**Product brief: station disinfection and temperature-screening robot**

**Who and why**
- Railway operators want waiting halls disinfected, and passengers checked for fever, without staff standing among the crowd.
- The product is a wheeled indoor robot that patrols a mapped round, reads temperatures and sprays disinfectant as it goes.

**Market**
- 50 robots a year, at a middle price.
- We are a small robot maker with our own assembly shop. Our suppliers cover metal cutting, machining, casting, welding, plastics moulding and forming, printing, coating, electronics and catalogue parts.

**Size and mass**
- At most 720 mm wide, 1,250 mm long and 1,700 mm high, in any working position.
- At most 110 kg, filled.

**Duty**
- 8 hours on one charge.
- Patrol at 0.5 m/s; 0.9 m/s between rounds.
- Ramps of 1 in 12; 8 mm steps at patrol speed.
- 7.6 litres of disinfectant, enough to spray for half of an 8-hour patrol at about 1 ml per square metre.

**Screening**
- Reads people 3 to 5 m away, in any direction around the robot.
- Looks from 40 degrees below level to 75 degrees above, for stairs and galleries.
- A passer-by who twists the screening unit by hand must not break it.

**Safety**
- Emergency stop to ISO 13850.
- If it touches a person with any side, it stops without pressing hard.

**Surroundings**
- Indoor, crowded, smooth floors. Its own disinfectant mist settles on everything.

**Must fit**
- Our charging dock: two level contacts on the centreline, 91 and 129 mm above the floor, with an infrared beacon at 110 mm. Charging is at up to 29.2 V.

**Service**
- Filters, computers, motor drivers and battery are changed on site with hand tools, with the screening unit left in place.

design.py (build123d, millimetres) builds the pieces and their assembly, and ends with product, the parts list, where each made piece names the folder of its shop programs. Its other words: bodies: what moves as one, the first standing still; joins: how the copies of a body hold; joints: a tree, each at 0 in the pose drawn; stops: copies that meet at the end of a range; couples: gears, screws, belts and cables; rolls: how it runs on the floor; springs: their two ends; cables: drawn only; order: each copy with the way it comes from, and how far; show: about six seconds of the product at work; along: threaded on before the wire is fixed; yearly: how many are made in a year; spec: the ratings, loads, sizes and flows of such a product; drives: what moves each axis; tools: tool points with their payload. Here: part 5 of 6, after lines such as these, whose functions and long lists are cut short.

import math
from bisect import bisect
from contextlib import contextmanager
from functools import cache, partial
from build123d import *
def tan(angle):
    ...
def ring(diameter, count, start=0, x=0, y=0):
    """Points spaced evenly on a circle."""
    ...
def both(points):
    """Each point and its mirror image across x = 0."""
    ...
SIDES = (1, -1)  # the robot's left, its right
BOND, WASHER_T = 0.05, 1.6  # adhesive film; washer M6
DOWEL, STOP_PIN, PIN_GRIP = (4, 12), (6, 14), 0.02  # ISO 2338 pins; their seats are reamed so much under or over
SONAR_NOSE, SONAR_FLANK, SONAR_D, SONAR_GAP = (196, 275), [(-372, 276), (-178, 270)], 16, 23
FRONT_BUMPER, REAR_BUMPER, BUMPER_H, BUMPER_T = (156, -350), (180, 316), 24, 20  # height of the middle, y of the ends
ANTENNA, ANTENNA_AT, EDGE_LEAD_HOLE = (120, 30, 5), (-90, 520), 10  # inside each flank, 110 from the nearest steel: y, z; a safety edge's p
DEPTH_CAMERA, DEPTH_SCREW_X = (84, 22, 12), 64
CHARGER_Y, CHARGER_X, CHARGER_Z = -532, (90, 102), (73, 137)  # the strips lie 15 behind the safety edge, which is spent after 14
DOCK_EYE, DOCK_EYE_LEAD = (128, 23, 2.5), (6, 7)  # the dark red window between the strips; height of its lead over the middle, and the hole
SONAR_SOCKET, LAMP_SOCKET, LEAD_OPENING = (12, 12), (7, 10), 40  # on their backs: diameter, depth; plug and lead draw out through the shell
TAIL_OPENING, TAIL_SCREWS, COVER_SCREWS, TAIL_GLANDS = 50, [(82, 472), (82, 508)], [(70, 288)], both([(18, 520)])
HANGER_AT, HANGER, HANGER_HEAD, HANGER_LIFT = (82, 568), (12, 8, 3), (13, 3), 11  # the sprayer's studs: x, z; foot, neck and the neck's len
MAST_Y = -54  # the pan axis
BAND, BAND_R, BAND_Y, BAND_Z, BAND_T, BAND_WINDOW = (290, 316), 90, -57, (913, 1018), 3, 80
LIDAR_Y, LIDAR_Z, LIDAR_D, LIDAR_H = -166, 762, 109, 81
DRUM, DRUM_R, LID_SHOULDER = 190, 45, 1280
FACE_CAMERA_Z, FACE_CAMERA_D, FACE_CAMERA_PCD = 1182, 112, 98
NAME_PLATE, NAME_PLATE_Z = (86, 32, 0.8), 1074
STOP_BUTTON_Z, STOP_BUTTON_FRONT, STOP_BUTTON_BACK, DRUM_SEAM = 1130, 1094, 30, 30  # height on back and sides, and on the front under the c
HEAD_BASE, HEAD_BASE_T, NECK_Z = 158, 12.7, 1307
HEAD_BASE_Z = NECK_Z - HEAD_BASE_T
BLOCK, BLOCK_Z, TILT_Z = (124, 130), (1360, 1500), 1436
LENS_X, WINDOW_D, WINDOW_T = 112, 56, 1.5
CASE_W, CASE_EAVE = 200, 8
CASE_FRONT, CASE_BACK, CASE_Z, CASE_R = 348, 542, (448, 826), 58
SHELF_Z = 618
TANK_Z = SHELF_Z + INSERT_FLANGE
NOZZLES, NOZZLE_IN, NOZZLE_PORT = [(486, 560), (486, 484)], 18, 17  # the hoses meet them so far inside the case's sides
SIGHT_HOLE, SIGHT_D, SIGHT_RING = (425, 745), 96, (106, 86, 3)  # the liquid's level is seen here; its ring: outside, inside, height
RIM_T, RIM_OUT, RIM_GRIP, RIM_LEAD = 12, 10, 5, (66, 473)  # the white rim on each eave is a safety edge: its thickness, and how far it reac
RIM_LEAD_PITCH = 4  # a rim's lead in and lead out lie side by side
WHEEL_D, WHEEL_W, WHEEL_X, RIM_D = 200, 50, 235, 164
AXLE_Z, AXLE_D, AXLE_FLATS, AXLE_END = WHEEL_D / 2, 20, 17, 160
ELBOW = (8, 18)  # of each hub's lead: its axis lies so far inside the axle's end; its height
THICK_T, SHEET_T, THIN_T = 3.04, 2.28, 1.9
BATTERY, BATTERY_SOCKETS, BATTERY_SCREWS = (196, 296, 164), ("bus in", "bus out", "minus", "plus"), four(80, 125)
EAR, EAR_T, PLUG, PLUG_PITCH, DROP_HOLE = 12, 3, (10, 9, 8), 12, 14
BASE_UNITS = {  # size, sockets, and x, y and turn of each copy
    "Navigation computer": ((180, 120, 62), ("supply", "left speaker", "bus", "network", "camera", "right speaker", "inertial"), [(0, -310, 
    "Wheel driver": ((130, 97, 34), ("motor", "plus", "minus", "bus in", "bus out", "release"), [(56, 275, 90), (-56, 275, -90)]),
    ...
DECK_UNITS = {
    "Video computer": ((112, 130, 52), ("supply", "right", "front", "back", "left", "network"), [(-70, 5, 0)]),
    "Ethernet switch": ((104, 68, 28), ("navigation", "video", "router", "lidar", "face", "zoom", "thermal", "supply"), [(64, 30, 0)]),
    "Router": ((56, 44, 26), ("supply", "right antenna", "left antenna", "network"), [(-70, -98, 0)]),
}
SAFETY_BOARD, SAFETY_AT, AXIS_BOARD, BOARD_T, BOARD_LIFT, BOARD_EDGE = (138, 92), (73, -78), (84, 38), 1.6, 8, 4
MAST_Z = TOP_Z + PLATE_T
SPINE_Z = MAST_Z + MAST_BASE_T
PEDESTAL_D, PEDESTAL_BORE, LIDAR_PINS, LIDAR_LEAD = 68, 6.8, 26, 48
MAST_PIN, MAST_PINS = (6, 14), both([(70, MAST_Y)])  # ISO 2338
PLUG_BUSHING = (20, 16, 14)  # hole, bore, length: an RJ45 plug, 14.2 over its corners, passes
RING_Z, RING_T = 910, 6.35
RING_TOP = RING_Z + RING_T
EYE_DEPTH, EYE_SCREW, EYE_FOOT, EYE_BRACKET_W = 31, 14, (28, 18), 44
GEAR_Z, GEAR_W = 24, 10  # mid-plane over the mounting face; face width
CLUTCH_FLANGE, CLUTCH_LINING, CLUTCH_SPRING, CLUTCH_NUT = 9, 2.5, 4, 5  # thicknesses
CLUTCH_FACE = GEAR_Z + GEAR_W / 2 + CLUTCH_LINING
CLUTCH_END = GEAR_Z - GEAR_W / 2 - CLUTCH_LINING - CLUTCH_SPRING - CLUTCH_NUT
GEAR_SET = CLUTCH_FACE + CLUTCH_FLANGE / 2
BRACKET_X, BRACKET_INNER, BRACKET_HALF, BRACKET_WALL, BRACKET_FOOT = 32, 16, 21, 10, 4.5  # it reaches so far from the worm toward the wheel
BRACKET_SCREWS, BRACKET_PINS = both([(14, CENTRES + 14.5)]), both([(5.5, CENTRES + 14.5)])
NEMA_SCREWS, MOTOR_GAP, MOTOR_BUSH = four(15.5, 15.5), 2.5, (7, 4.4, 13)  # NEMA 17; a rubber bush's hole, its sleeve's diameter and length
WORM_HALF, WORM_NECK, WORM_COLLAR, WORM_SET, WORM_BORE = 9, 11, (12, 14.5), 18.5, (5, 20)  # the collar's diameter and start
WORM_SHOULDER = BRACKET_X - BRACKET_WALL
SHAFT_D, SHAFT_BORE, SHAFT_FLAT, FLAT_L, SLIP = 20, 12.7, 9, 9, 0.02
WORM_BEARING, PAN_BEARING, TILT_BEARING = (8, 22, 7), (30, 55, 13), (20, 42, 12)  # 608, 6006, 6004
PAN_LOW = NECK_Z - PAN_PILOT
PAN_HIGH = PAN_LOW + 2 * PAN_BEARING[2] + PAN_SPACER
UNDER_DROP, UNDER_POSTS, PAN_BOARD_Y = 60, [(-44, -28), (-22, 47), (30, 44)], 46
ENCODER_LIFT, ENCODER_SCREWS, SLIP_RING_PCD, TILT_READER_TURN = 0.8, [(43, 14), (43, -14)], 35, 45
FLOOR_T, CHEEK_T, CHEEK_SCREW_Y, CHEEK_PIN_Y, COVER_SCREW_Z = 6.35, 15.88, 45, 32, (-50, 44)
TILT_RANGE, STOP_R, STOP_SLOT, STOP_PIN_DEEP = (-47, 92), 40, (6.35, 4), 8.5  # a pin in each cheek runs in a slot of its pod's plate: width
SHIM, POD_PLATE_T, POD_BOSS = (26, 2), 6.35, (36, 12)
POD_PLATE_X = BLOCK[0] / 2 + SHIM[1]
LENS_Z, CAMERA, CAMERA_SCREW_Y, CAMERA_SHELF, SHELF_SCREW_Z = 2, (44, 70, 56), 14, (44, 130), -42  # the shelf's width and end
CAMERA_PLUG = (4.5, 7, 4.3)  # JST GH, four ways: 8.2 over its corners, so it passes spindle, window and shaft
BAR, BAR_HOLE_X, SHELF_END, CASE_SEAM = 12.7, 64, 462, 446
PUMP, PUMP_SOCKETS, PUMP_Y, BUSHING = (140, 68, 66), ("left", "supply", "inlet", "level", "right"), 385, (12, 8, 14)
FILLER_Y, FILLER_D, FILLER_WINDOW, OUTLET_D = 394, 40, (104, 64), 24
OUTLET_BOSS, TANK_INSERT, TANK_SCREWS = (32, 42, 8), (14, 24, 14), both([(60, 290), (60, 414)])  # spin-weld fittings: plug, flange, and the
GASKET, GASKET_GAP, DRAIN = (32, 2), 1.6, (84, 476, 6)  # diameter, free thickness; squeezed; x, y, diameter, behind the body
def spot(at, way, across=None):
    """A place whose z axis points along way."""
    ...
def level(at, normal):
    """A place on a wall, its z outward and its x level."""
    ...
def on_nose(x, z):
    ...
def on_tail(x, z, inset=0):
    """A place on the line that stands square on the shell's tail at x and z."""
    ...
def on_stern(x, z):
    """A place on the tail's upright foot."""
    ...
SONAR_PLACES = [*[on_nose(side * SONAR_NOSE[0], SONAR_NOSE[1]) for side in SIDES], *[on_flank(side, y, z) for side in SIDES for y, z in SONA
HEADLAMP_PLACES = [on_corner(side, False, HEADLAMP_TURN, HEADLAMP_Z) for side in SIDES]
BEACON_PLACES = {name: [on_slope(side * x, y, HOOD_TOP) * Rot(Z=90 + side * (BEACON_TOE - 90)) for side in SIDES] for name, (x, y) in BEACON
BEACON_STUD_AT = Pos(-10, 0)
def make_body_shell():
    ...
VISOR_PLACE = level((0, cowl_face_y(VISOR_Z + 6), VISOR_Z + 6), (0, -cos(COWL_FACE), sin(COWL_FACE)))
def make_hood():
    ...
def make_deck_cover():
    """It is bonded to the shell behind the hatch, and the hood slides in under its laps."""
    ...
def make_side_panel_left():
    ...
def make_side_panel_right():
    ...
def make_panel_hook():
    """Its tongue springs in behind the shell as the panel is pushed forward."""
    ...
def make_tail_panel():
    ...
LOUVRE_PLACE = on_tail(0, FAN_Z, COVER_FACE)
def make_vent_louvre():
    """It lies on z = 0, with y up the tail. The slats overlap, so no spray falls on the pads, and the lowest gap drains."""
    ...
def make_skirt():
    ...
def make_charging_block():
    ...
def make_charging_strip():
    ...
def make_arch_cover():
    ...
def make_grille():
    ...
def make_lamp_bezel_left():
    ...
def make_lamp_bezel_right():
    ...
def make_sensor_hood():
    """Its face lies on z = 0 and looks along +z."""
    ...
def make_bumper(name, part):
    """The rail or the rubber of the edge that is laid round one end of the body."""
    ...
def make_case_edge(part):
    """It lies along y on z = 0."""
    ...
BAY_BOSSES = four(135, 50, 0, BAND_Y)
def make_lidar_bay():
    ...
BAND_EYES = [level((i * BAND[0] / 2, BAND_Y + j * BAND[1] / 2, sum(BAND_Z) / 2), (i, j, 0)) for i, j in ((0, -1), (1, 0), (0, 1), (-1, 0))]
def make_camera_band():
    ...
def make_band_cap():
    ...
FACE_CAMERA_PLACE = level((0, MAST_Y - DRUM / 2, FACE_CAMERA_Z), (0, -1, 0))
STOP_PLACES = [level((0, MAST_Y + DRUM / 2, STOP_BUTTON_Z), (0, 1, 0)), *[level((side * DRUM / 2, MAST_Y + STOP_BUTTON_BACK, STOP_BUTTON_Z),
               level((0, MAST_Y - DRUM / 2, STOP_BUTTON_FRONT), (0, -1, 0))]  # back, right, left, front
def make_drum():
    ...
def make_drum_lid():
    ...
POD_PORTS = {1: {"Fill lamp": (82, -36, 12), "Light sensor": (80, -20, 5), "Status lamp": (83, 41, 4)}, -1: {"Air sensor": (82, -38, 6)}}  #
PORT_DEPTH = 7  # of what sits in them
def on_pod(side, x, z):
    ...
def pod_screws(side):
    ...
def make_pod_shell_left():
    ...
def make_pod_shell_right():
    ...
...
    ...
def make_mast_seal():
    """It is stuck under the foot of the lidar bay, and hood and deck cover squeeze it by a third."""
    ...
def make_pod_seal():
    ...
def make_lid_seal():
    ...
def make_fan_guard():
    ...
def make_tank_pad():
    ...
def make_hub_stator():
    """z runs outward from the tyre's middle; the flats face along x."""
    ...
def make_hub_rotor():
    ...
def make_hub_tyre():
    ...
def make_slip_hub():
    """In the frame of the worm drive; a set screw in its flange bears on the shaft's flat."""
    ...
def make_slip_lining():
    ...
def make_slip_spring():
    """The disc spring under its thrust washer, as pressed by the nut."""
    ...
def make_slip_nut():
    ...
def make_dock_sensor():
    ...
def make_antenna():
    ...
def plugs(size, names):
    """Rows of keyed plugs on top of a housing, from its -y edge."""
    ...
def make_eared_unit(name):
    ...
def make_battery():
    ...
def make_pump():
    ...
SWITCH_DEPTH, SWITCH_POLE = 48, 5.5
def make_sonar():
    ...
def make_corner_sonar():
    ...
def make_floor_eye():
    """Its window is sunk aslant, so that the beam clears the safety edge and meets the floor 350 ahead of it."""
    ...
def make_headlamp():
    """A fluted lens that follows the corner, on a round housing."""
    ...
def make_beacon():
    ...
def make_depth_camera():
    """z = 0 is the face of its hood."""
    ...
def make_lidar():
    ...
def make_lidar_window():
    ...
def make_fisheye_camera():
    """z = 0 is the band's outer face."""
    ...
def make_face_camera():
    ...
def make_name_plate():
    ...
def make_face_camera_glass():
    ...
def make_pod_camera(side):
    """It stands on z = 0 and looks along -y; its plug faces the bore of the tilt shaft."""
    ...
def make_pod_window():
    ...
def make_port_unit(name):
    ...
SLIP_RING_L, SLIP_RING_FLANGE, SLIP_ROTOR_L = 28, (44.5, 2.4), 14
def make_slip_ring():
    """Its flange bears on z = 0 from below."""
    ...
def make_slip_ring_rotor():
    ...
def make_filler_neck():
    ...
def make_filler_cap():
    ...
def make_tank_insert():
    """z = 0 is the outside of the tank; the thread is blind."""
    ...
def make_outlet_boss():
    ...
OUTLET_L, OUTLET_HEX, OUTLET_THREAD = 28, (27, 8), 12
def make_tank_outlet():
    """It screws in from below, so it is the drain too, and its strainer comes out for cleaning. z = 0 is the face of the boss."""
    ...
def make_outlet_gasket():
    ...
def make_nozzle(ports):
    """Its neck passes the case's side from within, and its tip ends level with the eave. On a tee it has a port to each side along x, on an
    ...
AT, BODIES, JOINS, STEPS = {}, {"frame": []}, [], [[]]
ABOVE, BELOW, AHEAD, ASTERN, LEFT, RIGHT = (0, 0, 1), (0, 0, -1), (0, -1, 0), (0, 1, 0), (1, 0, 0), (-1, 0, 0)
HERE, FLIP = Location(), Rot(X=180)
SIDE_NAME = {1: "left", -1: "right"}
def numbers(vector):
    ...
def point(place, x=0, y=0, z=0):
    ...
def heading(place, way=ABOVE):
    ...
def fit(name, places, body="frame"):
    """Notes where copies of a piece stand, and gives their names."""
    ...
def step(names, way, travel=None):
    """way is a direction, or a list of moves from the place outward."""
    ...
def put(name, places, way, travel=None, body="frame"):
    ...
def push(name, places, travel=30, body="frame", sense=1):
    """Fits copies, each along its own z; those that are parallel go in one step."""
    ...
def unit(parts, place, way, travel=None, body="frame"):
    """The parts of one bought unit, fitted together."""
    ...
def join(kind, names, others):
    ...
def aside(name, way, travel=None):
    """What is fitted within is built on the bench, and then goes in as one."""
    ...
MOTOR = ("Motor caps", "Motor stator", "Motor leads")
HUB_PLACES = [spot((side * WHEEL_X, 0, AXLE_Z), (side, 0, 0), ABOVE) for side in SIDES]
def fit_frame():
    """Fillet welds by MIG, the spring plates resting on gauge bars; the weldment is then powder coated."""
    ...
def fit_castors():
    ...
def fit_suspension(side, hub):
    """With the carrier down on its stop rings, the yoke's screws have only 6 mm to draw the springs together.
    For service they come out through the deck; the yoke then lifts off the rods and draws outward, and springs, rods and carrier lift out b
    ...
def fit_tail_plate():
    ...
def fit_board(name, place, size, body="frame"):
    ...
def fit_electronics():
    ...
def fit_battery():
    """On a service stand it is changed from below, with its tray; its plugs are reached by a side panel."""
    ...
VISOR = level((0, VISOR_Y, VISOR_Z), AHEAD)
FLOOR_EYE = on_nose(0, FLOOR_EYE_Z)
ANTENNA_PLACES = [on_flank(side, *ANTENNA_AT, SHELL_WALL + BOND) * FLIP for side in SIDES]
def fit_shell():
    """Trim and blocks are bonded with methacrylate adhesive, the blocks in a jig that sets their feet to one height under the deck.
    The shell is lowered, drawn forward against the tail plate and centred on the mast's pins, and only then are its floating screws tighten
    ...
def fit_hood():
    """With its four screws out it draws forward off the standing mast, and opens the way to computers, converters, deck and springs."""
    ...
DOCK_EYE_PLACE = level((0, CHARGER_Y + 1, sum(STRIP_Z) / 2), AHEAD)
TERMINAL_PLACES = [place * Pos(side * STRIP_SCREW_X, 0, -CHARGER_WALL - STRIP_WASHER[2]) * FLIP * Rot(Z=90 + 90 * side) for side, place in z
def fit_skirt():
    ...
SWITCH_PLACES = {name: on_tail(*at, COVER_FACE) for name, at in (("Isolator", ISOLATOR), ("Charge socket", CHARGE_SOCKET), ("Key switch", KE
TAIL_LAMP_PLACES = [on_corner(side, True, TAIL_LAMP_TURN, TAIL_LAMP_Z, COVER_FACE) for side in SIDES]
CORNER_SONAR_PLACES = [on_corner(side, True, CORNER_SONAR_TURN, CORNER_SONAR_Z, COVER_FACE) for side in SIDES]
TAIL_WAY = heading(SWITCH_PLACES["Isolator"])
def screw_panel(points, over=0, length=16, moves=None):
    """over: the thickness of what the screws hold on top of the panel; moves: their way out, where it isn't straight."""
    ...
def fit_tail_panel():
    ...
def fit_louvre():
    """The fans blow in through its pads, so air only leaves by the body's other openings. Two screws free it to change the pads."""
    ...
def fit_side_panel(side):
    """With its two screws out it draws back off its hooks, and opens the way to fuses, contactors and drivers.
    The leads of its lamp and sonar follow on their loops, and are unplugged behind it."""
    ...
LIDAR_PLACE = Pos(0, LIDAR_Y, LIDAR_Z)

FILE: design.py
def fit_mast():
    with aside("spine", ABOVE, 60):
        base = put("Mast base", [Pos(Z=MAST_Z)], ABOVE, 50)
        push("Spine", [Pos(0, MAST_Y, SPINE_Z)])
        push("Cap screw M6x25", at_height(SPINE_SCREWS, MAST_Z, True), 40)
        join("press", fit("Dowel", at_height(both([(LIDAR_PINS, LIDAR_Y)]), LIDAR_Z - 8)), push("Lidar pedestal", [Pos(0, LIDAR_Y, SPINE_Z)], 200))
        step(["Dowel-1", "Dowel-2"], ABOVE, 170)
        unit(("Lidar", "Lidar window"), LIDAR_PLACE, ABOVE, 170)
        push("Lidar screw", [Pos(0, LIDAR_Y, MAST_Z) * FLIP], 70)
        join("press", push("Mast pin", at_height(MAST_PINS, SPINE_Z - MAST_PIN[1])), base)
    push("Cap screw M8x20", at_height(MAST_SCREWS, SPINE_Z))
    with aside("lidar bay", ABOVE, 210):
        bay = put("Lidar bay", [HERE], ABOVE, 50)
        join("glue", put("Mast seal", [HERE], BELOW, 30), bay)
    with aside("camera ring", ABOVE, 60):
        put("Ring plate", [Pos(Z=RING_Z)], ABOVE, 50)
        for eye, bracket in zip(BAND_EYES, EYE_BRACKETS):
            with aside(f"camera {len(AT.get('Camera bracket', [])) + 1}", ABOVE, 110):
                put("Camera bracket", [bracket], ABOVE, 50)
                push("Fisheye camera", [eye])
                push("Cap screw M3x8", [eye * Pos(side * EYE_SCREW, 0, -EYE_DEPTH - SHEET_T) * FLIP for side in SIDES])
        push("Cap screw M4x8", at_height(EYE_FOOT_SCREWS, RING_TOP + SHEET_T))
        push("Pillar", at_height(PILLARS, RING_TOP), 110)
        push("Cap screw M6x20", at_height(PILLARS, RING_Z, True))
    push("Cap screw M6x20", at_height(SPINE_SCREWS, RING_TOP))
    push("Tapping screw 4.2x16", at_height(BAY_BOSSES, RING_TOP))
    put("Camera band", [HERE], ABOVE, 400)
    put("Band cap", [HERE], ABOVE, 300)
    with aside("drum", ABOVE, 260):
        drum, screws = put("Drum", [HERE], ABOVE, 50), [FACE_CAMERA_PLACE * Pos(*at) for at in ring(FACE_CAMERA_PCD, 3, 90)]
        join("press", push("Clinch nut M3", [place * Pos(Z=-SHEET_T) * FLIP for place in screws]), drum)
        join("glue", put("Name plate", [level((DRUM / 2, MAST_Y, NAME_PLATE_Z), LEFT)], LEFT, 20), drum)
        unit(("Face camera", "Face camera glass"), FACE_CAMERA_PLACE, AHEAD, 80)
        push("Button screw M3x10", [place * Pos(Z=5) for place in screws], 110)
        for stop in STOP_PLACES:
            unit(("Stop button body", "Stop button head"), stop, heading(stop), 40)
            push("Stop button nut", [stop * Pos(Z=EMERGENCY_STOP_PANEL - SHEET_T)], 20, sense=-1)
            push("Stop button contacts", [stop], 15, sense=-1)
    with aside("lid", ABOVE, 70):  # its foam takes up the tolerances of the stacked covers
        lid = put("Drum lid", [HERE], ABOVE, 50)
        join("glue", put("Lid seal", [HERE], BELOW, 60), lid)


def fit_bearing(name, place, way, travel, outer_body, inner_body):
    outer, inner = fit(f"Bearing {name} outer", [place], outer_body), fit(f"Bearing {name} inner", [place], inner_body)
    step(outer + inner, way, travel)
    return outer, inner


def fit_worm_drive(axis, place, body, host):
    """The teeth are packed with PTFE grease; two dowels set their centres."""
    worm_body, worm_at, motor = f"{axis} worm", place * WORM_AT, place * MOTOR_AT
    along, bushes = heading(worm_at), [worm_at * Pos(x, y, BRACKET_X + MOTOR_GAP - MOTOR_BUSH[2]) for x, y in MOTOR_SCREWS]
    with aside(f"{axis} drive", heading(place, ASTERN), 90):
        bracket = put("Worm bracket", [place], ABOVE, 50, body)
        far = fit_bearing(608, worm_at * Pos(Z=-WORM_END), along, 80, body, worm_body)
        worm = put("Worm", [worm_at], along, 80, worm_body)
        near = fit_bearing(608, worm_at * Pos(Z=WORM_SHOULDER), along, 30, body, worm_body)
        join("press", far[0] + near[0], bracket)
        join("press", far[1] + near[1], worm)  # journals ground to j5, drawn at their nominal size
        put("Bore circlip", [worm_at * Pos(Z=WORM_END)], along, 30, body)
        for bush in bushes:
            join("press", unit(("Motor bush", "Motor sleeve"), bush, along, 30, body)[:1], bracket)
        step([fit(part, [motor], body)[0] for part in MOTOR] + fit("Motor shaft", [motor * Rot(Z=180)], worm_body), along, 40)
        push("Set screw M3x4", [worm_at * spot((WORM_COLLAR[0] / 2, 0, WORM_SET), LEFT)], 30, worm_body)
        push("Cap screw M3x16", [bush * FLIP for bush in bushes], 90, body)
    join("press", push("Dowel", [place * Pos(x, y, BRACKET_FOOT - DOWEL[1]) for x, y in BRACKET_PINS], 60, body), host)
    push("Cap screw M4x12", [place * Pos(x, y, BRACKET_FOOT) for x, y in BRACKET_SCREWS], 60, body)


def fit_worm_wheel(axis, place, body, way, travel):
    """The nut is set on the bench to slip at 5 N m, and locked. The encoder reads the shaft itself, so a slip loses nothing."""
    down = heading(place, BELOW)
    with aside(f"{axis} wheel", way, travel):
        put("Slip hub", [place], ABOVE, 50, body)
        for name, z in (("Slip lining", CLUTCH_FACE - CLUTCH_LINING), ("Worm wheel", 0), ("Slip lining", GEAR_Z - GEAR_W / 2 - CLUTCH_LINING),
                        ("Slip spring", CLUTCH_END + CLUTCH_NUT), ("Slip nut", CLUTCH_END)):
            put(name, [place * Pos(Z=z)], down, 40, body)
    push("Set screw M5x12", [place * spot((-SHAFT_FLAT - 12, 0, GEAR_SET), RIGHT)], 90, body)


def fit_ring_screws(place, body):
    push("Set screw M4x6", [place * spot((way[0] * ((SHAFT_D - SLIP) / 2 + 6), way[1] * ((SHAFT_D - SLIP) / 2 + 6), 14), way) for way in (LEFT, ASTERN)], 70, body)


TILT_READER_PLACE = CHEEK_PLACES[0] * TILT_READER
PAN_READER_PLACE = Pos(0, MAST_Y, HEAD_BASE_Z - UNDER_DROP) * PAN_READER
SLIP_RING_PLACE = Pos(0, MAST_Y, HEAD_BASE_Z - UNDER_DROP - THICK_T)
PAN_BOARD_PLACE = SLIP_RING_PLACE * Pos(0, PAN_BOARD_Y, -BOARD_LIFT) * FLIP


def fit_neck(axis):
    """The bare spindle is pressed in against a sleeve under the lower inner ring; the inner spacer keeps that force off the balls."""
    neck, between = put("Neck", [axis], ABOVE, 50), axis * Pos(Z=PAN_LOW + PAN_BEARING[2])
    upper = fit_bearing(6006, axis * Pos(Z=PAN_HIGH - PAN_BEARING[2]), BELOW, 50, "frame", "head")
    put("Bearing spacer", [between], BELOW, 40)
    put("Inner spacer", [between], BELOW, 40, "head")
    lower = fit_bearing(6006, axis * Pos(Z=PAN_LOW), BELOW, 30, "frame", "head")
    join("press", upper[0] + lower[0] + put("Shaft seal", [axis * Pos(Z=SEAL_TOP - 0.5) * FLIP], ABOVE, 30), neck)
    spindle = put("Pan spindle", [axis], ABOVE, 140, "head")
    join("press", upper[1] + lower[1], spindle)  # journal j5, drawn at its nominal size
    put("Circlip", [axis * Pos(Z=PAN_LOW - EXTERNAL_CIRCLIP_T)], BELOW, 80, "head")
    return spindle


def fit_head_block():
    floor = Pos(0, MAST_Y, BLOCK_Z[0])
    push("Head floor", [floor], 30, "head")
    push("Sunk screw M4x12", [floor * Pos(x, y, FLOOR_T) for x, y in SPINDLE_SCREWS], 30, "head")
    fit_board("Axis board", TILT_BOARD_PLACE, AXIS_BOARD, "head")
    inner_rings = []
    for side, place in list(zip(SIDES, CHEEK_PLACES))[::-1]:
        with aside(f"{SIDE_NAME[side]} cheek", (side, 0, 0), 80):
            cheek = put("Cheek", [place], ABOVE, 50, "head")
            outer, inner = fit_bearing(6004, place * Pos(Z=CHEEK_T - TILT_BEARING[2]), (side, 0, 0), 30, "head", "pods")
            join("press", outer + push("Stop pin", [place * Pos(*STOP_PINS[side], CHEEK_T - STOP_PIN_DEEP)], 30, "head"), cheek)
            inner_rings += inner
            if side > 0:
                encoder_ring = TILT_READER_PLACE * Pos(Z=ENCODER_LIFT) * Rot(Z=180 - TILT_READER_TURN)
                step(fit("Encoder reader", [TILT_READER_PLACE], "head") + fit("Encoder ring", [encoder_ring], "pods"), RIGHT, 40)
                push("Cap screw M3x12", [TILT_READER_PLACE * Pos(x, y, 6.8) for x, y in ENCODER_SCREWS], 30, "head")
        join("press", push("Dowel", [floor * Pos(x, y, FLOOR_T + DOWEL[1] / 2) * FLIP for x, y in CHEEK_PINS if x * side > 0], 30, "head"), cheek)
        push("Sunk screw M4x16", [floor * Pos(x, y) * FLIP for x, y in CHEEK_SCREWS if x * side > 0], 30, "head")
        if side < 0:
            with aside("tilt shaft", LEFT, 150):
                shaft = put("Tilt shaft", [TILT * spot((0, 0, 0), LEFT, BELOW)], ABOVE, 50, "pods")
                fit_worm_wheel("tilt", TILT_UNIT, "pods", RIGHT, 90)
            fit_worm_drive("tilt", TILT_UNIT, "head", cheek)
    join("glue", inner_rings, shaft)  # retaining compound
    fit_ring_screws(encoder_ring, "pods")


def fit_head_cover():
    """It goes on last, once the slip ring's three leads are plugged into the tilt board and the cameras, and their slack is laid in the block."""
    put("Head cover", [TILT], ABOVE, 150, "head")  # bedded in non-setting sealant
    push("Button screw M3x8", [TILT * place for place in HEAD_COVER_SCREWS], 30, "head")

def fit_head():
    """It carries both its boards; one supply lead and two network leads are plugged in before it is lowered.
    The slip ring's own leads are fed up the spindle with their plugs on, one behind the other, into the open block."""
    axis = Pos(0, MAST_Y)
    with aside("pan-tilt head", ABOVE, 110):
        spindle = fit_neck(axis)
        fit_head_block()
        base = put("Head base", [axis * Pos(Z=HEAD_BASE_Z)], BELOW, 90)
        push("Cap screw M6x20", [axis * place for place in at_height(NECK_SCREWS, HEAD_BASE_Z + COUNTERBORE[1], True)], 40)
        fit_worm_wheel("pan", PAN_UNIT, "head", BELOW, 60)
        fit_worm_drive("pan", PAN_UNIT, "frame", base)
        push("Standoff M4", [axis * place for place in at_height(UNDER_POSTS, HEAD_BASE_Z, True)], 80)
        encoder_ring = PAN_READER_PLACE * Pos(Z=ENCODER_LIFT) * Rot(Z=-90)
        with aside("pan feedback", BELOW, 40):
            put("Slip ring plate", [SLIP_RING_PLACE], ABOVE, 50)
            rotor = fit("Slip ring rotor", [SLIP_RING_PLACE], "head")
            step(fit("Slip ring", [SLIP_RING_PLACE]) + rotor, BELOW, 30)
            push("Button screw M3x5", [SLIP_RING_PLACE * place for place in at_height(SLIP_RING_SCREWS, -SLIP_RING_FLANGE[1], True)], 40)
            step(fit("Encoder reader", [PAN_READER_PLACE]) + fit("Encoder ring", [encoder_ring], "head"), ABOVE, 30)
            push("Cap screw M3x10", [PAN_READER_PLACE * Pos(x, y, 6.8) for x, y in ENCODER_SCREWS])
        join("press", rotor, spindle)
        push("Cap screw M4x8", [SLIP_RING_PLACE * place for place in at_height(UNDER_POSTS, 0, True)], 40)
        fit_ring_screws(encoder_ring, "head")
        fit_board("Axis board", PAN_BOARD_PLACE, AXIS_BOARD)
    push("Button screw M6x25", at_height(PILLARS, NECK_Z))


def fit_pod(side, place, shelf, camera, glass):
    """The camera's lead is fed through the shaft's window and out of its end, and is plugged in before the camera is set on its shelf."""
    out = (side, 0, 0)
    push("Pod shim", [place * Pos(Z=-SHIM[1])], 40, "pods")
    with aside(f"{SIDE_NAME[side]} pod plate", out, 40):
        pod = put("Pod plate", [place], ABOVE, 50, "pods")
        join("glue", push("Pod seal", [place * Pos(Z=POD_PLATE_T)], 30, "pods"), pod)
        put("Camera shelf", [shelf], out, 30, "pods")
        push("Button screw M4x8", [shelf * at for at in SHELF_SCREWS], 70, "pods")
    push("Set screw M5x8", [place * spot((0, SHAFT_FLAT + 8, POD_SET - POD_PLATE_X), ASTERN)], 60, "pods")
    put(camera, [TILT * Pos(side * LENS_X, 0, CAMERA_FOOT)], out, 60, "pods")
    push("Cap screw M3x8", [shelf * at for at in CAMERA_SCREWS], 40, "pods")
    with aside(f"{SIDE_NAME[side]} pod", out, 90):
        shell = put(f"Pod shell {SIDE_NAME[side]}", [TILT], ABOVE, 50, "pods")
        join("glue", push(glass, [TILT * on_pod(side, LENS_X, LENS_Z)], 30, "pods"), shell)
        for name, (x, z, _) in POD_PORTS[side].items():
            join("glue", push(name, [TILT * on_pod(side, x, z)], 30, "pods"), shell)
    push("Button screw M3x8", [TILT * at for at in pod_screws(side)], 30, "pods")


PUMP_PLACE = Pos(0, PUMP_Y, CASE_LOW) * Rot(Z=180)
OUTLET_PLACE = Pos(0, FILLER_Y, TANK_Z - OUTLET_BOSS[2])


def on_case(side, y, z):
    return spot((side * CASE_W / 2, y, z), (side, 0, 0), ASTERN)


def fit_tank():
    with aside("tank", [(0, 0, 40), (0, 360, 0)]):
        tank = put("Tank", [HERE], ABOVE, 50)
        join("weld", push("Filler neck", [FILLER_PLACE], 50) + push("Outlet boss", [BOSS_PLACE]) + push("Tank insert", TANK_INSERT_PLACES), tank)  # spin welds
        put("Outlet gasket", [OUTLET_PLACE * Pos(Z=-(GASKET_GAP + GASKET[1]) / 2)], BELOW, 30)
        put("Tank outlet", [OUTLET_PLACE], BELOW, 60)
    seats = at_height(TANK_SCREWS, SHELF_Z - SHEET_T, True)
    push("Washer", seats)
    push("Button screw M6x12", [seat * Pos(Z=WASHER_T) for seat in seats])


def fit_sprayer():
    """It is built and tried for leaks on the bench, and hung on its two studs; its screws pass between the nozzles, once the short hose that links these on each side is drawn off, and are driven from behind with a key under 150 long. The hoses are then pushed back in and tried for leaks, before the cover goes on."""
    with aside("sprayer", [heading(LOUVRE_PLACE, ASTERN) * HANGER_LIFT, TAIL_WAY * 300]):
        put("Sprayer frame", [HERE], ABOVE, 50)
        put("Tie bar", BAR_PLACES[:2], ASTERN, 40)
        push("Button screw M4x12", BAR_SCREWS[:4])
        fit_tank()
        put("Pump", [PUMP_PLACE], [(0, 0, 16), (0, 130, 0)])
        push("Button screw M4x8", at_height(PUMP_SCREWS, CASE_Z[0], True))
        for side in SIDES:
            sheet = put("Sprayer side", [Plane.YZ.offset((side * (CASE_W - THICK_T) - THICK_T) / 2).location], (side, 0, 0), 60)
            if side > 0:
                put("Tie bar", BAR_PLACES[2:], ASTERN, 110)
            push("Button screw M4x12", [on_case(side, y, z) for y, z in BAR_ENDS])
            join("glue", push("Sight ring", [on_case(side, *SIGHT_HOLE)]), sheet)
            for name, at in zip(("Tee nozzle", "End nozzle"), NOZZLES):
                push(name, [on_case(side, *at)], sense=-1)
            push("Thin nut M10x1", [on_case(side, *at) for at in NOZZLES])
    screw_panel(both(TAIL_SCREWS), SHEET_T, 20, [TAIL_WAY * 74, (0, 300, 0)])
    with aside("sprayer cover", ASTERN, 210):
        cover = put("Sprayer cover", [HERE], ABOVE, 50)
        for place in CASE_EDGE_PLACES:
            unit(("Case edge rail", "Case edge"), place, ASTERN, 30)
        push("Button screw M4x8", [place * Pos(Z=-SHEET_T) * FLIP for place in CASE_EDGE_SCREWS])
        join("glue", push("Sonar", CASE_SONAR_PLACES, 40), cover)
        join("press", push("Cable bushing", at_height(both([RIM_LEAD]), CASE_Z[0], True)), cover)
        for side, name in SIDE_NAME.items():
            join("clamp", put(f"Case rim {name}", [HERE], (side, 0, 0), 30), cover)
    push("Button screw M4x12", BAR_SCREWS[4:])
    push("Filler cap", [FILLER_PLACE], 50)


fit_frame()
fit_castors()
for each in zip(SIDES, HUB_PLACES):
    fit_suspension(*each)
fit_tail_plate()
fit_electronics()
fit_shell()
fit_skirt()
fit_tail_panel()
fit_mast()
fit_head()
for each in zip(SIDES, POD_PLACES, SHELF_PLACES, ("Zoom camera", "Thermal camera"), ("Glass window", "Germanium window")):
    fit_pod(*each)
fit_head_cover()
fit_sprayer()
fit_louvre()
fit_battery()
fit_hood()
for each in SIDES:
    fit_side_panel(each)



SAFETY_PLUGS = {name: (x, y) for y, row in (
    (38, {"supply": -52, "relay": -34, "mast": -14, "contactors": 6, "pump": 27, "dock": 47}),
    (-38, {"precharge": -53, "sensors": -33, "bus": -18, "lamps": 4, "beacons": 28, "fans": 49})) for name, x in row.items()}
AXIS_PLUGS = {"in": (-27, 13), "out": (-27, -13), "encoder": (-7, 13), "motor": (36, 0)}
RED, BLACK, BLUE, GREY, WHITE = "red plastic", "black plastic", "blue plastic", "grey plastic", "white plastic"


def cable(diameter, finish, *corners):
    """A cable with round bends at its corners; the name of a body holds for the corners that follow it."""
    body, nodes = "frame", []
    for corner in corners:
        if isinstance(corner, str):
            body = corner
        elif not nodes or (Vector(corner) - nodes[-1][1]).length > 0.5:
            nodes.append((body, Vector(corner)))
    legs = [b - a for (_, a), (_, b) in zip(nodes, nodes[1:])]
    through = [(*nodes[0], legs[0])]
    for k, ((body, at), before, after) in enumerate(zip(nodes[1:], legs, legs[1:])):
        cut = min(4 * diameter * tan(before.get_angle(after) / 2), before.length * (0.48 if k else 0.9), after.length * (0.48 if k < len(legs) - 2 else 0.9))
        through += [(body, at - before.normalized() * cut, before), (body, at + after.normalized() * cut, after)] if cut > 0.5 else [(body, at, after)]
    through.append((*nodes[-1], legs[-1]))
    return {"d": diameter, "finish": finish, "through": [[body, numbers(at), numbers(way.normalized())] for body, at, way in through]}


def socket(name, which, copy=0):
    size, names, _ = (BASE_UNITS | DECK_UNITS | {"Battery": (BATTERY, BATTERY_SOCKETS, 0), "Pump": (PUMP, PUMP_SOCKETS, 0)})[name]
    return point(AT[name][copy], *Vector(plugs(size, names)[which]) + (0, 0, PLUG[2]))


def safety(name, along=0):
    """Lamps, beacons and fans each have their own pins, so far along their plug."""
    return point(SAFETY_PLACE, SAFETY_PLUGS[name][0] + along, SAFETY_PLUGS[name][1], BOARD_T)


def axis_plug(board, name):
    return point(board, *AXIS_PLUGS[name], BOARD_T)


def rise(at, z):
    """From a plug straight up to z."""
    return [at, (at.X, at.Y, z)]


def drop(at, z):
    return rise(at, z)[::-1]


def over(a, b, z, *via):
    """Up from one plug, across at height z, and down to another."""
    return [*rise(a, z), *[(x, y, z) for x, y in via], *drop(b, z)]


def behind(place, depth, run=25, x=0):
    """Out of the back of a unit."""
    return [point(place, x, 0, -depth), point(place, x, 0, -depth - run)]


def pole(name, side):
    """Out of one terminal of a unit in a side panel."""
    return behind(SWITCH_PLACES[name], SWITCH_DEPTH, 35, side * SWITCH_POLE)


def looped(place, depth, rise_by, x=0):
    """Out of a socket on a side panel, and round a loop that lets the panel come 250 away."""
    start, inside = behind(place, depth, 50, x)
    return [start, inside, inside + (0, -70, rise_by), inside + (0, -115, rise_by), inside + (0, -115, 0)]


def gland(k, x=0):
    """From the body into the sprayer."""
    return [point(on_tail(*TAIL_GLANDS[k]), x, 0, z) for z in (-60, 50)]


def power_cables():
    fuse, standby, relay = (partial(socket, name) for name in ("Fuse box", "Standby battery", "Pump relay"))
    first, second, charger = (partial(socket, "Contactor", copy=k) for k in range(3))
    cables = [
        cable(6, RED, *over(socket("Battery", "plus"), fuse("plus"), 325)),
        cable(6, BLACK, *over(socket("Battery", "minus"), fuse("minus"), 340)),
        cable(6, RED, *rise(fuse("to isolator"), 235), (40, 225, 235), *pole("Isolator", 1)[::-1]),
        cable(6, RED, *pole("Isolator", -1), (130, 235, 222), *drop(fuse("from isolator"), 222)),
        cable(6, RED, *over(fuse("drives"), first("in"), 250, (-100, 175), (100, 175))),
        cable(6, RED, *over(first("out"), second("in"), 225, (220, 128), (220, 182))),
        *[cable(5, BLACK, *over(fuse(f"{SIDE_NAME[side]} converter"), socket("Converter", "in", k), 400, (side * 165, 130))) for k, side in enumerate(SIDES)],
        cable(5, BLACK, *over(fuse("board"), safety("supply"), 410, (-60, 120))),
        cable(4, GREY, *over(safety("contactors"), first("coil"), 390, (150, 40))),
        cable(4, GREY, *over(first("link"), second("coil"), 205)),
        cable(3, RED, *over(safety("precharge"), second("precharge"), 360, (150, 40))),
        cable(3, GREY, *over(second("link"), socket("Safety relay", "feedback"), 215, (110, 300))),
        cable(4, GREY, *over(safety("relay"), socket("Safety relay", "board"), 372, (-80, 140), (-150, 250))),
        cable(3, GREY, *over(charger("coil"), safety("dock"), 380)),
        cable(4, RED, *over(charger("out"), fuse("dock"), 350, (150, -170), (150, 160))),
        cable(5, BLACK, *pole("Charge socket", 1), *drop(fuse("socket"), 262)),
        cable(3, BLACK, *over(fuse("standby"), standby("charge"), 195, (-120, 280))),
        cable(3, BLACK, *rise(standby("out"), 215), (120, 250, 300), *pole("Key switch", 1)[::-1]),
        cable(3, GREY, *pole("Key switch", -1), *drop(socket("Safety relay", "key"), 240)),
        cable(4, BLACK, *over(fuse("pump"), relay("in"), 185)),
        cable(3, GREY, *over(relay("coil"), safety("pump"), 425, (-150, 40))),
        cable(5, BLACK, *rise(relay("out"), 440), *gland(0), *drop(socket("Pump", "supply"), 555)),
    ]
    for k, (side, hub) in enumerate(zip(SIDES, HUB_PLACES)):
        driver, elbow = partial(socket, "Wheel driver", copy=k), point(hub, ELBOW[1], 0, AXLE_END - ELBOW[0] - WHEEL_X)
        cables += [
            cable(5, RED, *over(second(("out", "second out")[k]), driver("plus"), 225 + 10 * k)),
            cable(5, BLACK, *over(fuse(f"{SIDE_NAME[side]} return"), driver("minus"), 205)),
            cable(3, GREY, *behind(SWITCH_PLACES["Key switch"] * Pos(0, side * SWITCH_POLE), SWITCH_DEPTH - 10, 45), (-110, 240, 300), *drop(driver("release"), 215)),
            cable(7, BLACK, f"{SIDE_NAME[side]} carrier", *rise(elbow, 222), "frame", (side * 148, 70, 222), (side * 144, 120, 200), *drop(driver("motor"), 200)),
        ]
    upper, lower = (behind(place * Pos(TERMINAL_L, 0, 2) * Rot(Y=-90), 0, run) for place, run in zip(TERMINAL_PLACES, (16, 20)))
    return cables + [
        cable(3, RED, *upper, (22, -480, 125), (106, -470, 125), (112, -380, 128), (130, -330, 200), *drop(charger("in"), 200)),
        cable(3, BLACK, *lower, (-18, CHARGER_Y + 8, 116), (-18, -480, 116), (-106, -470, 120), (-112, -380, 128), (-140, -180, 225), (-140, 150, 225), *drop(fuse("dock return"), 225)),
    ]


def data_cables():
    nav, video, switch, left, right = (partial(socket, name, copy=k) for name, k in (("Navigation computer", 0), ("Video computer", 0), ("Ethernet switch", 0), ("Converter", 0), ("Converter", 1)))
    return [
        cable(4, BLACK, *over(left("first"), nav("supply"), 215)),
        cable(4, BLACK, *over(right("second"), video("supply"), 385)),
        cable(3, BLACK, *over(left("third"), switch("supply"), 355)),
        cable(3, BLACK, *over(right("first"), socket("Router", "supply"), 360)),
        cable(4, BLUE, *over(switch("navigation"), nav("network"), 405)),
        cable(4, BLUE, *over(switch("video"), video("network"), 380)),
        cable(4, BLUE, *over(switch("router"), socket("Router", "network"), 415)),
        *[cable(3, BLACK, point(place, z=ANTENNA[2]), point(place, z=50), *drop(socket("Router", f"{SIDE_NAME[side]} antenna"), 460)) for side, place in zip(SIDES, ANTENNA_PLACES)],
        cable(4, GREY, *over(safety("bus"), socket("Wheel driver", "bus in"), 365, (85, 95))),
        cable(4, GREY, *over(socket("Wheel driver", "bus out"), socket("Wheel driver", "bus in", 1), 180)),
        cable(3, GREY, *over(socket("Wheel driver", "bus out", 1), socket("Battery", "bus in"), 305)),
        cable(3, GREY, *over(socket("Battery", "bus out"), nav("bus"), 395)),
        cable(3, GREY, *over(socket("Inertial sensor", "data"), nav("inertial"), 200)),
        *[cable(2, BLACK, point(place, 0, -22, -19.2), point(place, 0, -32, -19.2), point(place, 0, -40, -60), *drop(nav(f"{SIDE_NAME[side]} speaker"), 240)) for side, place in zip(SIDES, SPEAKER_PLACES)],
        cable(3, BLACK, point(VISOR, 0, 0, 1 - DEPTH_CAMERA[2]), point(VISOR_PLACE, 0, 0, 6), point(VISOR_PLACE, 0, 0, -40), *drop(nav("camera"), 560)),
        cable(4, BLUE, *rise(point(LIDAR_PLACE, LIDAR_LEAD, 1.7), 660), *drop(switch("lidar"), 450)),
        cable(3, BLACK, *rise(point(LIDAR_PLACE, LIDAR_LEAD, -2), 660), *drop(left("second"), 440)),
    ]


def shell_cables():
    sonars = [behind(SONAR_PLACES[k], 20, 20, SONAR_GAP / 2) for k in (3, 2, 0, 1, 4, 5)]
    eye, astern = behind(FLOOR_EYE, 22, 18), [behind(place, 20, 30, SONAR_GAP / 2) for place in CASE_SONAR_PLACES]
    corners = [[looped(place, SONAR_SOCKET[1], 130, x) for x in (-2, 2)] for place in CORNER_SONAR_PLACES]
    left, right, front_left, front_right = (partial(socket, "Drop sensor", copy=k) for k in range(4))
    front, rear, relay = behind(on_nose(0, FRONT_BUMPER[0]), 0, 30), behind(on_stern(0, REAR_BUMPER[0]), 0, 90), partial(socket, "Safety relay")
    links = [(sonars[0], sonars[1]), (sonars[1], rise(front_left("out"), 190)), (rise(front_left("in"), 200), sonars[2]), (sonars[2], eye), (eye, sonars[3]),
             (behind(DOCK_EYE_PLACE * Pos(0, DOCK_EYE_LEAD[0]), 0, 70), eye), (sonars[3], rise(front_right("out"), 200)), (rise(front_right("in"), 190), sonars[4]), (sonars[4], sonars[5])]
    eave, low = CASE_W / 2 + CASE_EAVE + RIM_OUT / 2, CASE_Z[0] + SHEET_T / 2

    def rim_lead(side, lane, z):
        """A rim's outer (1) or inner (-1) lead, through its bushing and up to z in the case."""
        tip, hole = (side * (x + lane * RIM_LEAD_PITCH / 2) for x in (eave, RIM_LEAD[0]))
        return [(tip, CASE_SEAM + 0.25, low), (tip, CASE_SEAM - 22, low), (tip - side * 16, CASE_SEAM - 22, low - 26), (hole, RIM_LEAD[1], low - 26), (hole, RIM_LEAD[1], z)]

    return [
        cable(3, GREY, *rise(safety("sensors"), 345), (60, -190, 345), *sonars[0][::-1]),
        *[cable(3, GREY, *a, *b[::-1]) for a, b in links],
        cable(3, GREY, *sonars[-1], (-228, 0, 262), (-228, 180, 262), *corners[1][0][::-1]),
        cable(3, GREY, *corners[1][1], (-150, 300, 190), *drop(right("in"), 190)),
        cable(3, GREY, *over(right("out"), left("in"), 160, (-125, 416), (125, 416))),
        cable(3, GREY, *rise(left("out"), 190), (150, 300, 190), *corners[0][0][::-1]),
        cable(3, GREY, *corners[0][1], (120, 200, 300), (40, 200, 420), *gland(1, 2), (-30, 480, 575), (-30, 480, 680), *astern[1][::-1]),
        cable(3, GREY, *astern[1], *astern[0][::-1]),
        cable(3, GREY, *front, (-110, -470, 165), (-120, -400, 200), (-218, -180, 250), (-218, 200, 250), *drop(relay("front edge"), 205)),
        cable(3, GREY, *rear, *drop(relay("rear edge"), 195)),
        cable(3, GREY, *rise(relay("case edges"), 215), (-110, 250, 260), (-20, 215, 400), *gland(1, -2), (-10, 480, 570), *rim_lead(1, 1, 570)[::-1]),
        cable(3, GREY, *rim_lead(1, -1, 520), *rim_lead(-1, -1, 520)[::-1]),
        cable(3, GREY, *rim_lead(-1, 1, 535), *behind(CASE_EDGE_LEADS[0], 0, 30)[::-1]),
        *[cable(3, GREY, *behind(a, 0, 30), *behind(b, 0, 30)[::-1]) for a, b in zip(CASE_EDGE_LEADS, CASE_EDGE_LEADS[1:])],
        *[cable(3, BLACK, *behind(place, 30), (place.position.X / 3, -220, 372), *drop(safety("lamps", side * 7.5), 372)) for side, place in zip(SIDES, HEADLAMP_PLACES)],
        *[cable(3, BLACK, *looped(place, LAMP_SOCKET[1], -120), (0, 130, 480), *drop(safety("lamps", side * 2.5), 480)) for side, place in zip(SIDES, TAIL_LAMP_PLACES)],
        *[cable(3, BLACK, *behind(place * BEACON_STUD_AT, 12), *drop(safety("beacons", middle + side * 2), 440)) for middle, places in zip((-4, 4), BEACON_PLACES.values()) for side, place in zip(SIDES, places)],
        *[cable(2, BLACK, point(place, 0, -52, 0.7), point(place, 0, -66, -1), point(place, 0, -80, -25), *drop(safety("fans", side * 4), 425)) for side, place in zip(SIDES, AT["Fan frame"])],
    ]


def mast_cables():
    spine = [*ring(26, 8, 0, 0, MAST_Y), (0, MAST_Y)]
    switch, stops = partial(socket, "Ethernet switch"), [behind(place, EMERGENCY_STOP_DEEP, 18) for place in STOP_PLACES]
    slip_ring, rotor = point(SLIP_RING_PLACE, z=-SLIP_RING_L), point(SLIP_RING_PLACE, z=SLIP_ROTOR_L)
    pan_motor, tilt_motor = ([point(place * MOTOR_AT, 0, -33 - run, -28.6) for run in (0, 18)] for place in (PAN_UNIT, TILT_UNIT))
    pan_reader, tilt_reader = ([point(place, 55 + run, 0, 5) for run in (0, 14)] for place in (PAN_READER_PLACE, TILT_READER_PLACE))

    def climb(start, k, z):
        return [*rise(start, 470), (*spine[k], 600), (*spine[k], z)]

    def in_head(x, y, z):
        return point(TILT, x, y, z)

    return [
        *[cable(4, BLUE, *climb(socket("Video computer", name), k, sum(BAND_Z) / 2), *behind(eye, EYE_DEPTH, 20)[::-1]) for name, k, eye in zip(("front", "left", "back", "right"), (6, 0, 2, 4), BAND_EYES)],
        cable(4, BLUE, *climb(switch("face"), 7, 1125), *behind(FACE_CAMERA_PLACE, 0, 37)[::-1]),
        *[cable(4, BLUE, *climb(switch(name), k, 1100), *drop(slip_ring + (-3, y, 0), 1160)) for name, k, y in (("zoom", 5, -3), ("thermal", 8, 3))],
        cable(4, GREY, *rise(socket("Safety relay", "stops"), 330), (-60, 140, 470), (*spine[3], 600), (*spine[3], 1070), *stops[1][::-1]),
        cable(4, GREY, *stops[1], *stops[0][::-1]),
        cable(4, GREY, *stops[0], *stops[2][::-1]),
        cable(4, GREY, *stops[2], (30, -84, STOP_BUTTON_FRONT), *stops[3][::-1]),
        cable(5, BLACK, *climb(safety("mast"), 1, 1060), *drop(axis_plug(PAN_BOARD_PLACE, "in"), 1175)),
        cable(4, BLACK, *over(axis_plug(PAN_BOARD_PLACE, "out"), slip_ring + (4, 0, 0), 1165)),
        cable(3, RED, *pan_motor, (55, MAST_Y + 10, 1190), *drop(axis_plug(PAN_BOARD_PLACE, "motor"), 1190)),
        cable(4, GREY, pan_reader[0], point(PAN_READER_PLACE, 74, 0, 5), (-74, MAST_Y, 1180), *drop(axis_plug(PAN_BOARD_PLACE, "encoder"), 1180)),
        cable(3, BLACK, "head", *rise(rotor + (0, -3, 0), TILT_Z - 34), *drop(axis_plug(TILT_BOARD_PLACE, "in"), TILT_Z - 34)),
        cable(3, RED, "head", *tilt_motor, in_head(29, 0, -60), in_head(29, -12, -34), *drop(axis_plug(TILT_BOARD_PLACE, "motor"), TILT_Z - 34)),
        cable(3, GREY, "head", *tilt_reader, in_head(12, 50, -48), in_head(12, 5, -38), *drop(axis_plug(TILT_BOARD_PLACE, "encoder"), TILT_Z - 38)),
        *[cable(3, BLUE, "head", *rise(rotor + (side * 2.5, 2, 0), TILT_Z - 56), in_head(11 + side * 2, 42, -20), in_head(11 + side * 2, 36, 40),
                "pods", in_head(11 + side * 2, 0, 40), in_head(11 + side * 2, 0, 0), in_head(side * (LENS_X - CAMERA[0] / 2 - CAMERA_PLUG[0]), 0, 0)) for side in SIDES],
        *[cable(1, colour, "pods", *behind(TILT * on_pod(side, x, z + up), PORT_DEPTH, 12), *[in_head(side * reach_x, -28, z / 2 + up) for reach_x in (78, LENS_X - CAMERA[0] / 2)])
          for side, ports in POD_PORTS.items() for x, z, _ in ports.values() for colour, up in ((RED, 0.6), (BLACK, -0.6))],
    ]

def hoses():
    outlet, pump, head = point(OUTLET_PLACE, z=-OUTLET_L), partial(socket, "Pump"), -GASKET_GAP - 2 - OUTLET_HEX[1]
    lines = [cable(8, WHITE, outlet, (outlet.X, outlet.Y, 568), (0, pump("inlet").Y, 542), pump("inlet")),
             cable(2, GREY, point(OUTLET_PLACE, -9, 0, head), point(OUTLET_PLACE, -9, 0, -36), *drop(pump("level"), 545))]
    for side in SIDES:
        upper, lower = (on_case(side, y, z) * Pos(Z=-NOZZLE_IN) for y, z in NOZZLES)
        lines += [
            cable(6, WHITE, *rise(pump(SIDE_NAME[side]), NOZZLES[0][1]), point(upper, -46), point(upper, -NOZZLE_PORT)),
            cable(6, WHITE, point(upper, NOZZLE_PORT), point(upper, 42), point(lower, 42), point(lower, NOZZLE_PORT)),
        ]
    return lines


def copies(name, piece):
    return [place * piece for place in AT[name]]


if __name__ == "__main__":
    assembly = Compound(children=[
        *copies("Body shell", make_body_shell()),  # Body shell
        *copies("Hood", make_hood()),  # Hood
        *copies("Deck cover", make_deck_cover()),  # Deck cover
        *copies("Side panel left", make_side_panel_left()),  # Side panel left
        *copies("Side panel right", make_side_panel_right()),  # Side panel right
        *copies("Tail panel", make_tail_panel()),  # Tail panel
        *copies("Vent louvre", make_vent_louvre()),  # Vent louvre
        *copies("Panel hook", make_panel_hook()),  # Panel hook
        *copies("Skirt", make_skirt()),  # Skirt
        *copies("Charging block", make_charging_block()),  # Charging block
        *copies("Charging strip", make_charging_strip()),  # Charging strip
        *copies("Arch cover", make_arch_cover()),  # Arch cover
        *copies("Grille", make_grille()),  # Grille
        *copies("Lamp bezel left", make_lamp_bezel_left()),  # Lamp bezel left
        *copies("Lamp bezel right", make_lamp_bezel_right()),  # Lamp bezel right
        *copies("Sensor hood", make_sensor_hood()),  # Sensor hood
        *copies("Lidar bay", make_lidar_bay()),  # Lidar bay
        *copies("Camera band", make_camera_band()),  # Camera band
        *copies("Band cap", make_band_cap()),  # Band cap
        *copies("Drum", make_drum()),  # Drum
        *copies("Drum lid", make_drum_lid()),  # Drum lid
        *copies("Pod shell left", make_pod_shell_left()),  # Pod shell left
        *copies("Pod shell right", make_pod_shell_right()),  # Pod shell right
        *copies("Tank", make_tank()),  # Tank
        *copies("Base plate", make_base_plate()),  # Base plate
        *copies("Post", make_post()),  # Post
        *copies("Rail", make_rail()),  # Rail
        *copies("Gusset", make_gusset()),  # Gusset
        *copies("Spring plate", make_spring_plate()),  # Spring plate
        *copies("Top plate", make_top_plate()),  # Top plate
        *copies("Shell block", make_shell_block()),  # Shell block
        *copies("Sill block", make_sill_block()),  # Sill block
        *copies("Nose block", make_nose_block()),  # Nose block
        *copies("Wheel carrier", make_wheel_carrier()),  # Wheel carrier
        *copies("Axle cap", make_axle_cap()),  # Axle cap
        *copies("Guide rod", make_guide_rod()),  # Guide rod
        *copies("Spring yoke", make_spring_yoke()),  # Spring yoke
        *copies("Spring", make_spring()),  # Spring
        *copies("Battery tray", make_battery_tray()),  # Battery tray
        *copies("Electronics deck", make_electronics_deck()),  # Electronics deck
        *copies("Speaker bracket", make_speaker_bracket()),  # Speaker bracket
        *copies("Tail plate", make_tail_plate()),  # Tail plate
        *copies("Mast base", make_mast_base()),  # Mast base
        *copies("Spine", make_spine()),  # Spine
        *copies("Lidar pedestal", make_lidar_pedestal()),  # Lidar pedestal
        *copies("Ring plate", make_ring_plate()),  # Ring plate
        *copies("Pillar", make_pillar()),  # Pillar
        *copies("Camera bracket", make_camera_bracket()),  # Camera bracket
        *copies("Worm", make_worm()),  # Worm
        *copies("Worm wheel", make_worm_wheel()),  # Worm wheel
        *copies("Worm bracket", make_worm_bracket()),  # Worm bracket
        *copies("Head base", make_head_base()),  # Head base
        *copies("Neck", make_neck()),  # Neck
        *copies("Bearing spacer", make_bearing_spacer()),  # Bearing spacer
        *copies("Inner spacer", make_inner_spacer()),  # Inner spacer
        *copies("Pan spindle", make_pan_spindle()),  # Pan spindle
        *copies("Slip ring plate", make_slip_ring_plate()),  # Slip ring plate
        *copies("Head floor", make_head_floor()),  # Head floor
        *copies("Cheek", make_cheek()),  # Cheek
        *copies("Head cover", make_head_cover()),  # Head cover
        *copies("Tilt shaft", make_tilt_shaft()),  # Tilt shaft
        *copies("Pod plate", make_pod_plate()),  # Pod plate
        *copies("Camera shelf", make_camera_shelf()),  # Camera shelf
        *copies("Sprayer frame", make_sprayer_frame()),  # Sprayer frame
        *copies("Sprayer cover", make_sprayer_cover()),  # Sprayer cover
        *copies("Sprayer side", make_sprayer_side()),  # Sprayer side
        *copies("Sight ring", make_sight_ring()),  # Sight ring
        *copies("Tie bar", make_tie_bar()),  # Tie bar
        *copies("Safety board", make_safety_board()),  # Safety board
        *copies("Axis board", make_axis_board()),  # Axis board
        *copies("Cable bushing", make_cable_bushing(BUSHING)),  # Cable bushing
        *copies("Plug bushing", make_cable_bushing(PLUG_BUSHING)),  # Plug bushing
        *copies("Castor plate", make_swivel_castor_plate_plate()),  # Castor plate
        *copies("Castor fork", make_swivel_castor_plate_fork()),  # Castor fork
        *copies("Castor wheel", make_swivel_castor_plate_wheel()),  # Castor wheel
        *copies("Buffer stud", make_rubber_buffer_lower_plate()),  # Buffer stud
        *copies("Buffer rubber", make_rubber_buffer_rubber_body()),  # Buffer rubber
        *copies("Buffer plate", make_rubber_buffer_upper_plate()),  # Buffer plate
        *copies("Ball bush", make_ball_bush()),  # Ball bush
        *copies("Stop ring", make_stop_ring()),  # Stop ring
        *copies("Hub stator", make_hub_stator()),  # Hub stator
        *copies("Hub rotor", make_hub_rotor()),  # Hub rotor
        *copies("Hub tyre", make_hub_tyre()),  # Hub tyre
        *copies("Clinch nut M6", make_clinch_nut(6)),  # Clinch nut M6
        *copies("Weld nut M8", make_weld_nut()),  # Weld nut M8
        *copies("Fan frame", make_fan_frame()),  # Fan frame
        *copies("Fan rotor", make_fan_rotor()),  # Fan rotor
        *copies("Fan leads", make_fan_leads()),  # Fan leads
        *copies("Fan guard", make_fan_guard()),  # Fan guard
        *copies("Battery", make_battery()),  # Battery
        *copies("Splash mat", make_splash_mat()),  # Splash mat
        *copies("Filter pad", make_filter_pad()),  # Filter pad
        *copies("Mast seal", make_mast_seal()),  # Mast seal
        *copies("Navigation computer", make_eared_unit("Navigation computer")),  # Navigation computer
        *copies("Wheel driver", make_eared_unit("Wheel driver")),  # Wheel driver
        *copies("Contactor", make_eared_unit("Contactor")),  # Contactor
        *copies("Fuse box", make_eared_unit("Fuse box")),  # Fuse box
        *copies("Pump relay", make_eared_unit("Pump relay")),  # Pump relay
        *copies("Safety relay", make_eared_unit("Safety relay")),  # Safety relay
        *copies("Standby battery", make_eared_unit("Standby battery")),  # Standby battery
        *copies("Drop sensor", make_eared_unit("Drop sensor")),  # Drop sensor
        *copies("Inertial sensor", make_eared_unit("Inertial sensor")),  # Inertial sensor
        *copies("Speaker frame", make_speaker_frame_frame()),  # Speaker frame
        *copies("Speaker magnet", make_speaker_frame_magnet()),  # Speaker magnet
        *copies("Speaker cone", make_speaker_frame_cone()),  # Speaker cone
        *copies("Speaker terminals", make_speaker_frame_terminals()),  # Speaker terminals
        *copies("Video computer", make_eared_unit("Video computer")),  # Video computer
        *copies("Ethernet switch", make_eared_unit("Ethernet switch")),  # Ethernet switch
        *copies("Converter", make_eared_unit("Converter")),  # Converter
        *copies("Router", make_eared_unit("Router")),  # Router
        *copies("Antenna", make_antenna()),  # Antenna
        *copies("Float washer", make_float_washer()),  # Float washer
        *copies("Hanger stud", make_hanger_stud()),  # Hanger stud
        *copies("Front bumper", make_bumper("Front", "rubber")),  # Front bumper
        *copies("Front bumper rail", make_bumper("Front", "rail")),  # Front bumper rail
        *copies("Rear bumper", make_bumper("Rear", "rubber")),  # Rear bumper
        *copies("Rear bumper rail", make_bumper("Rear", "rail")),  # Rear bumper rail
        *copies("Case edge", make_case_edge("rubber")),  # Case edge
        *copies("Case edge rail", make_case_edge("rail")),  # Case edge rail
        *copies("Case rim left", make_case_rim(1)),  # Case rim left
        *copies("Case rim right", make_case_rim(-1)),  # Case rim right
        *copies("Strip sleeve", make_strip_sleeve()),  # Strip sleeve
        *copies("Strip washer", make_strip_washer()),  # Strip washer
        *copies("Ring terminal", make_ring_terminal()),  # Ring terminal
        *copies("Headlamp", make_headlamp()),  # Headlamp
        *copies("Sonar", make_sonar()),  # Sonar
        *copies("Corner sonar", make_corner_sonar()),  # Corner sonar
        *copies("Floor eye", make_floor_eye()),  # Floor eye
        *copies("Dock sensor", make_dock_sensor()),  # Dock sensor
        *copies("Bonded nut M4", make_bonded_nut(4)),  # Bonded nut M4
        *copies("Bonded nut M5", make_bonded_nut(5)),  # Bonded nut M5
        *copies("Bonded nut M6", make_bonded_nut(6)),  # Bonded nut M6
        *copies("Blue beacon", make_beacon()),  # Blue beacon
        *copies("Red beacon", make_beacon()),  # Red beacon
        *copies("Depth camera", make_depth_camera()),  # Depth camera
        *copies("Tank pad", make_tank_pad()),  # Tank pad
        *copies("Washer", make_washer()),  # Washer
        *copies("Dowel", make_dowel(*DOWEL)),  # Dowel
        *copies("Stop pin", make_dowel(*STOP_PIN)),  # Stop pin
        *copies("Mast pin", make_dowel(*MAST_PIN)),  # Mast pin
        *copies("Lidar", make_lidar()),  # Lidar
        *copies("Lidar window", make_lidar_window()),  # Lidar window
        *copies("Lidar screw", make_cap_screw(6.35, 57.15)),  # Lidar screw
        *copies("Fisheye camera", make_fisheye_camera()),  # Fisheye camera
        *copies("Clinch nut M3", make_clinch_nut(3)),  # Clinch nut M3
        *copies("Name plate", make_name_plate()),  # Name plate
        *copies("Face camera", make_face_camera()),  # Face camera
        *copies("Face camera glass", make_face_camera_glass()),  # Face camera glass
        *copies("Lid seal", make_lid_seal()),  # Lid seal
        *copies("Bearing 6006 outer", make_outer_ring(PAN_BEARING)),  # Bearing 6006 outer
        *copies("Bearing 6006 inner", make_inner_ring(PAN_BEARING)),  # Bearing 6006 inner
        *copies("Shaft seal", make_shaft_seal_seal()),  # Shaft seal
        *copies("Bearing 6004 outer", make_outer_ring(TILT_BEARING)),  # Bearing 6004 outer
        *copies("Bearing 6004 inner", make_inner_ring(TILT_BEARING)),  # Bearing 6004 inner
        *copies("Bearing 608 outer", make_outer_ring(WORM_BEARING)),  # Bearing 608 outer
        *copies("Bearing 608 inner", make_inner_ring(WORM_BEARING)),  # Bearing 608 inner
        *copies("Bore circlip", make_internal_circlip_ring()),  # Bore circlip
        *copies("Slip hub", make_slip_hub()),  # Slip hub
        *copies("Slip lining", make_slip_lining()),  # Slip lining
        *copies("Slip spring", make_slip_spring()),  # Slip spring
        *copies("Slip nut", make_slip_nut()),  # Slip nut
        *copies("Motor bush", make_motor_bush()),  # Motor bush
        *copies("Motor sleeve", make_motor_sleeve()),  # Motor sleeve
        *copies("Motor caps", make_stepper_nema_caps()),  # Motor caps
        *copies("Motor stator", make_stepper_nema_stator()),  # Motor stator
        *copies("Motor leads", make_stepper_nema_leads()),  # Motor leads
        *copies("Motor shaft", make_stepper_nema_shaft()),  # Motor shaft
        *copies("Encoder reader", make_magnetic_encoder_reader()),  # Encoder reader
        *copies("Encoder ring", make_magnetic_encoder_ring()),  # Encoder ring
        *copies("Circlip", make_external_circlip_ring()),  # Circlip
        *copies("Slip ring rotor", make_slip_ring_rotor()),  # Slip ring rotor
        *copies("Slip ring", make_slip_ring()),  # Slip ring
        *copies("Pod shim", make_pod_shim()),  # Pod shim
        *copies("Pod seal", make_pod_seal()),  # Pod seal
        *copies("Zoom camera", make_pod_camera(1)),  # Zoom camera
        *copies("Glass window", make_pod_window()),  # Glass window
        *copies("Fill lamp", make_port_unit("Fill lamp")),  # Fill lamp
        *copies("Light sensor", make_port_unit("Light sensor")),  # Light sensor
        *copies("Status lamp", make_port_unit("Status lamp")),  # Status lamp
        *copies("Air sensor", make_port_unit("Air sensor")),  # Air sensor
        *copies("Thermal camera", make_pod_camera(-1)),  # Thermal camera
        *copies("Germanium window", make_pod_window()),  # Germanium window
        *copies("Pump", make_pump()),  # Pump
        *copies("Filler neck", make_filler_neck()),  # Filler neck
        *copies("Outlet gasket", make_outlet_gasket()),  # Outlet gasket
        *copies("Tank outlet", make_tank_outlet()),  # Tank outlet
        *copies("Outlet boss", make_outlet_boss()),  # Outlet boss
        *copies("Tank insert", make_tank_insert()),  # Tank insert
        *copies("Tee nozzle", make_nozzle(2)),  # Tee nozzle
        *copies("End nozzle", make_nozzle(1)),  # End nozzle
        *copies("Filler cap", make_filler_cap()),  # Filler cap
        *copies("Stop button body", make_emergency_stop_body()),  # Stop button body
        *copies("Stop button head", make_emergency_stop_head()),  # Stop button head
        *copies("Stop button nut", make_emergency_stop_nut()),  # Stop button nut
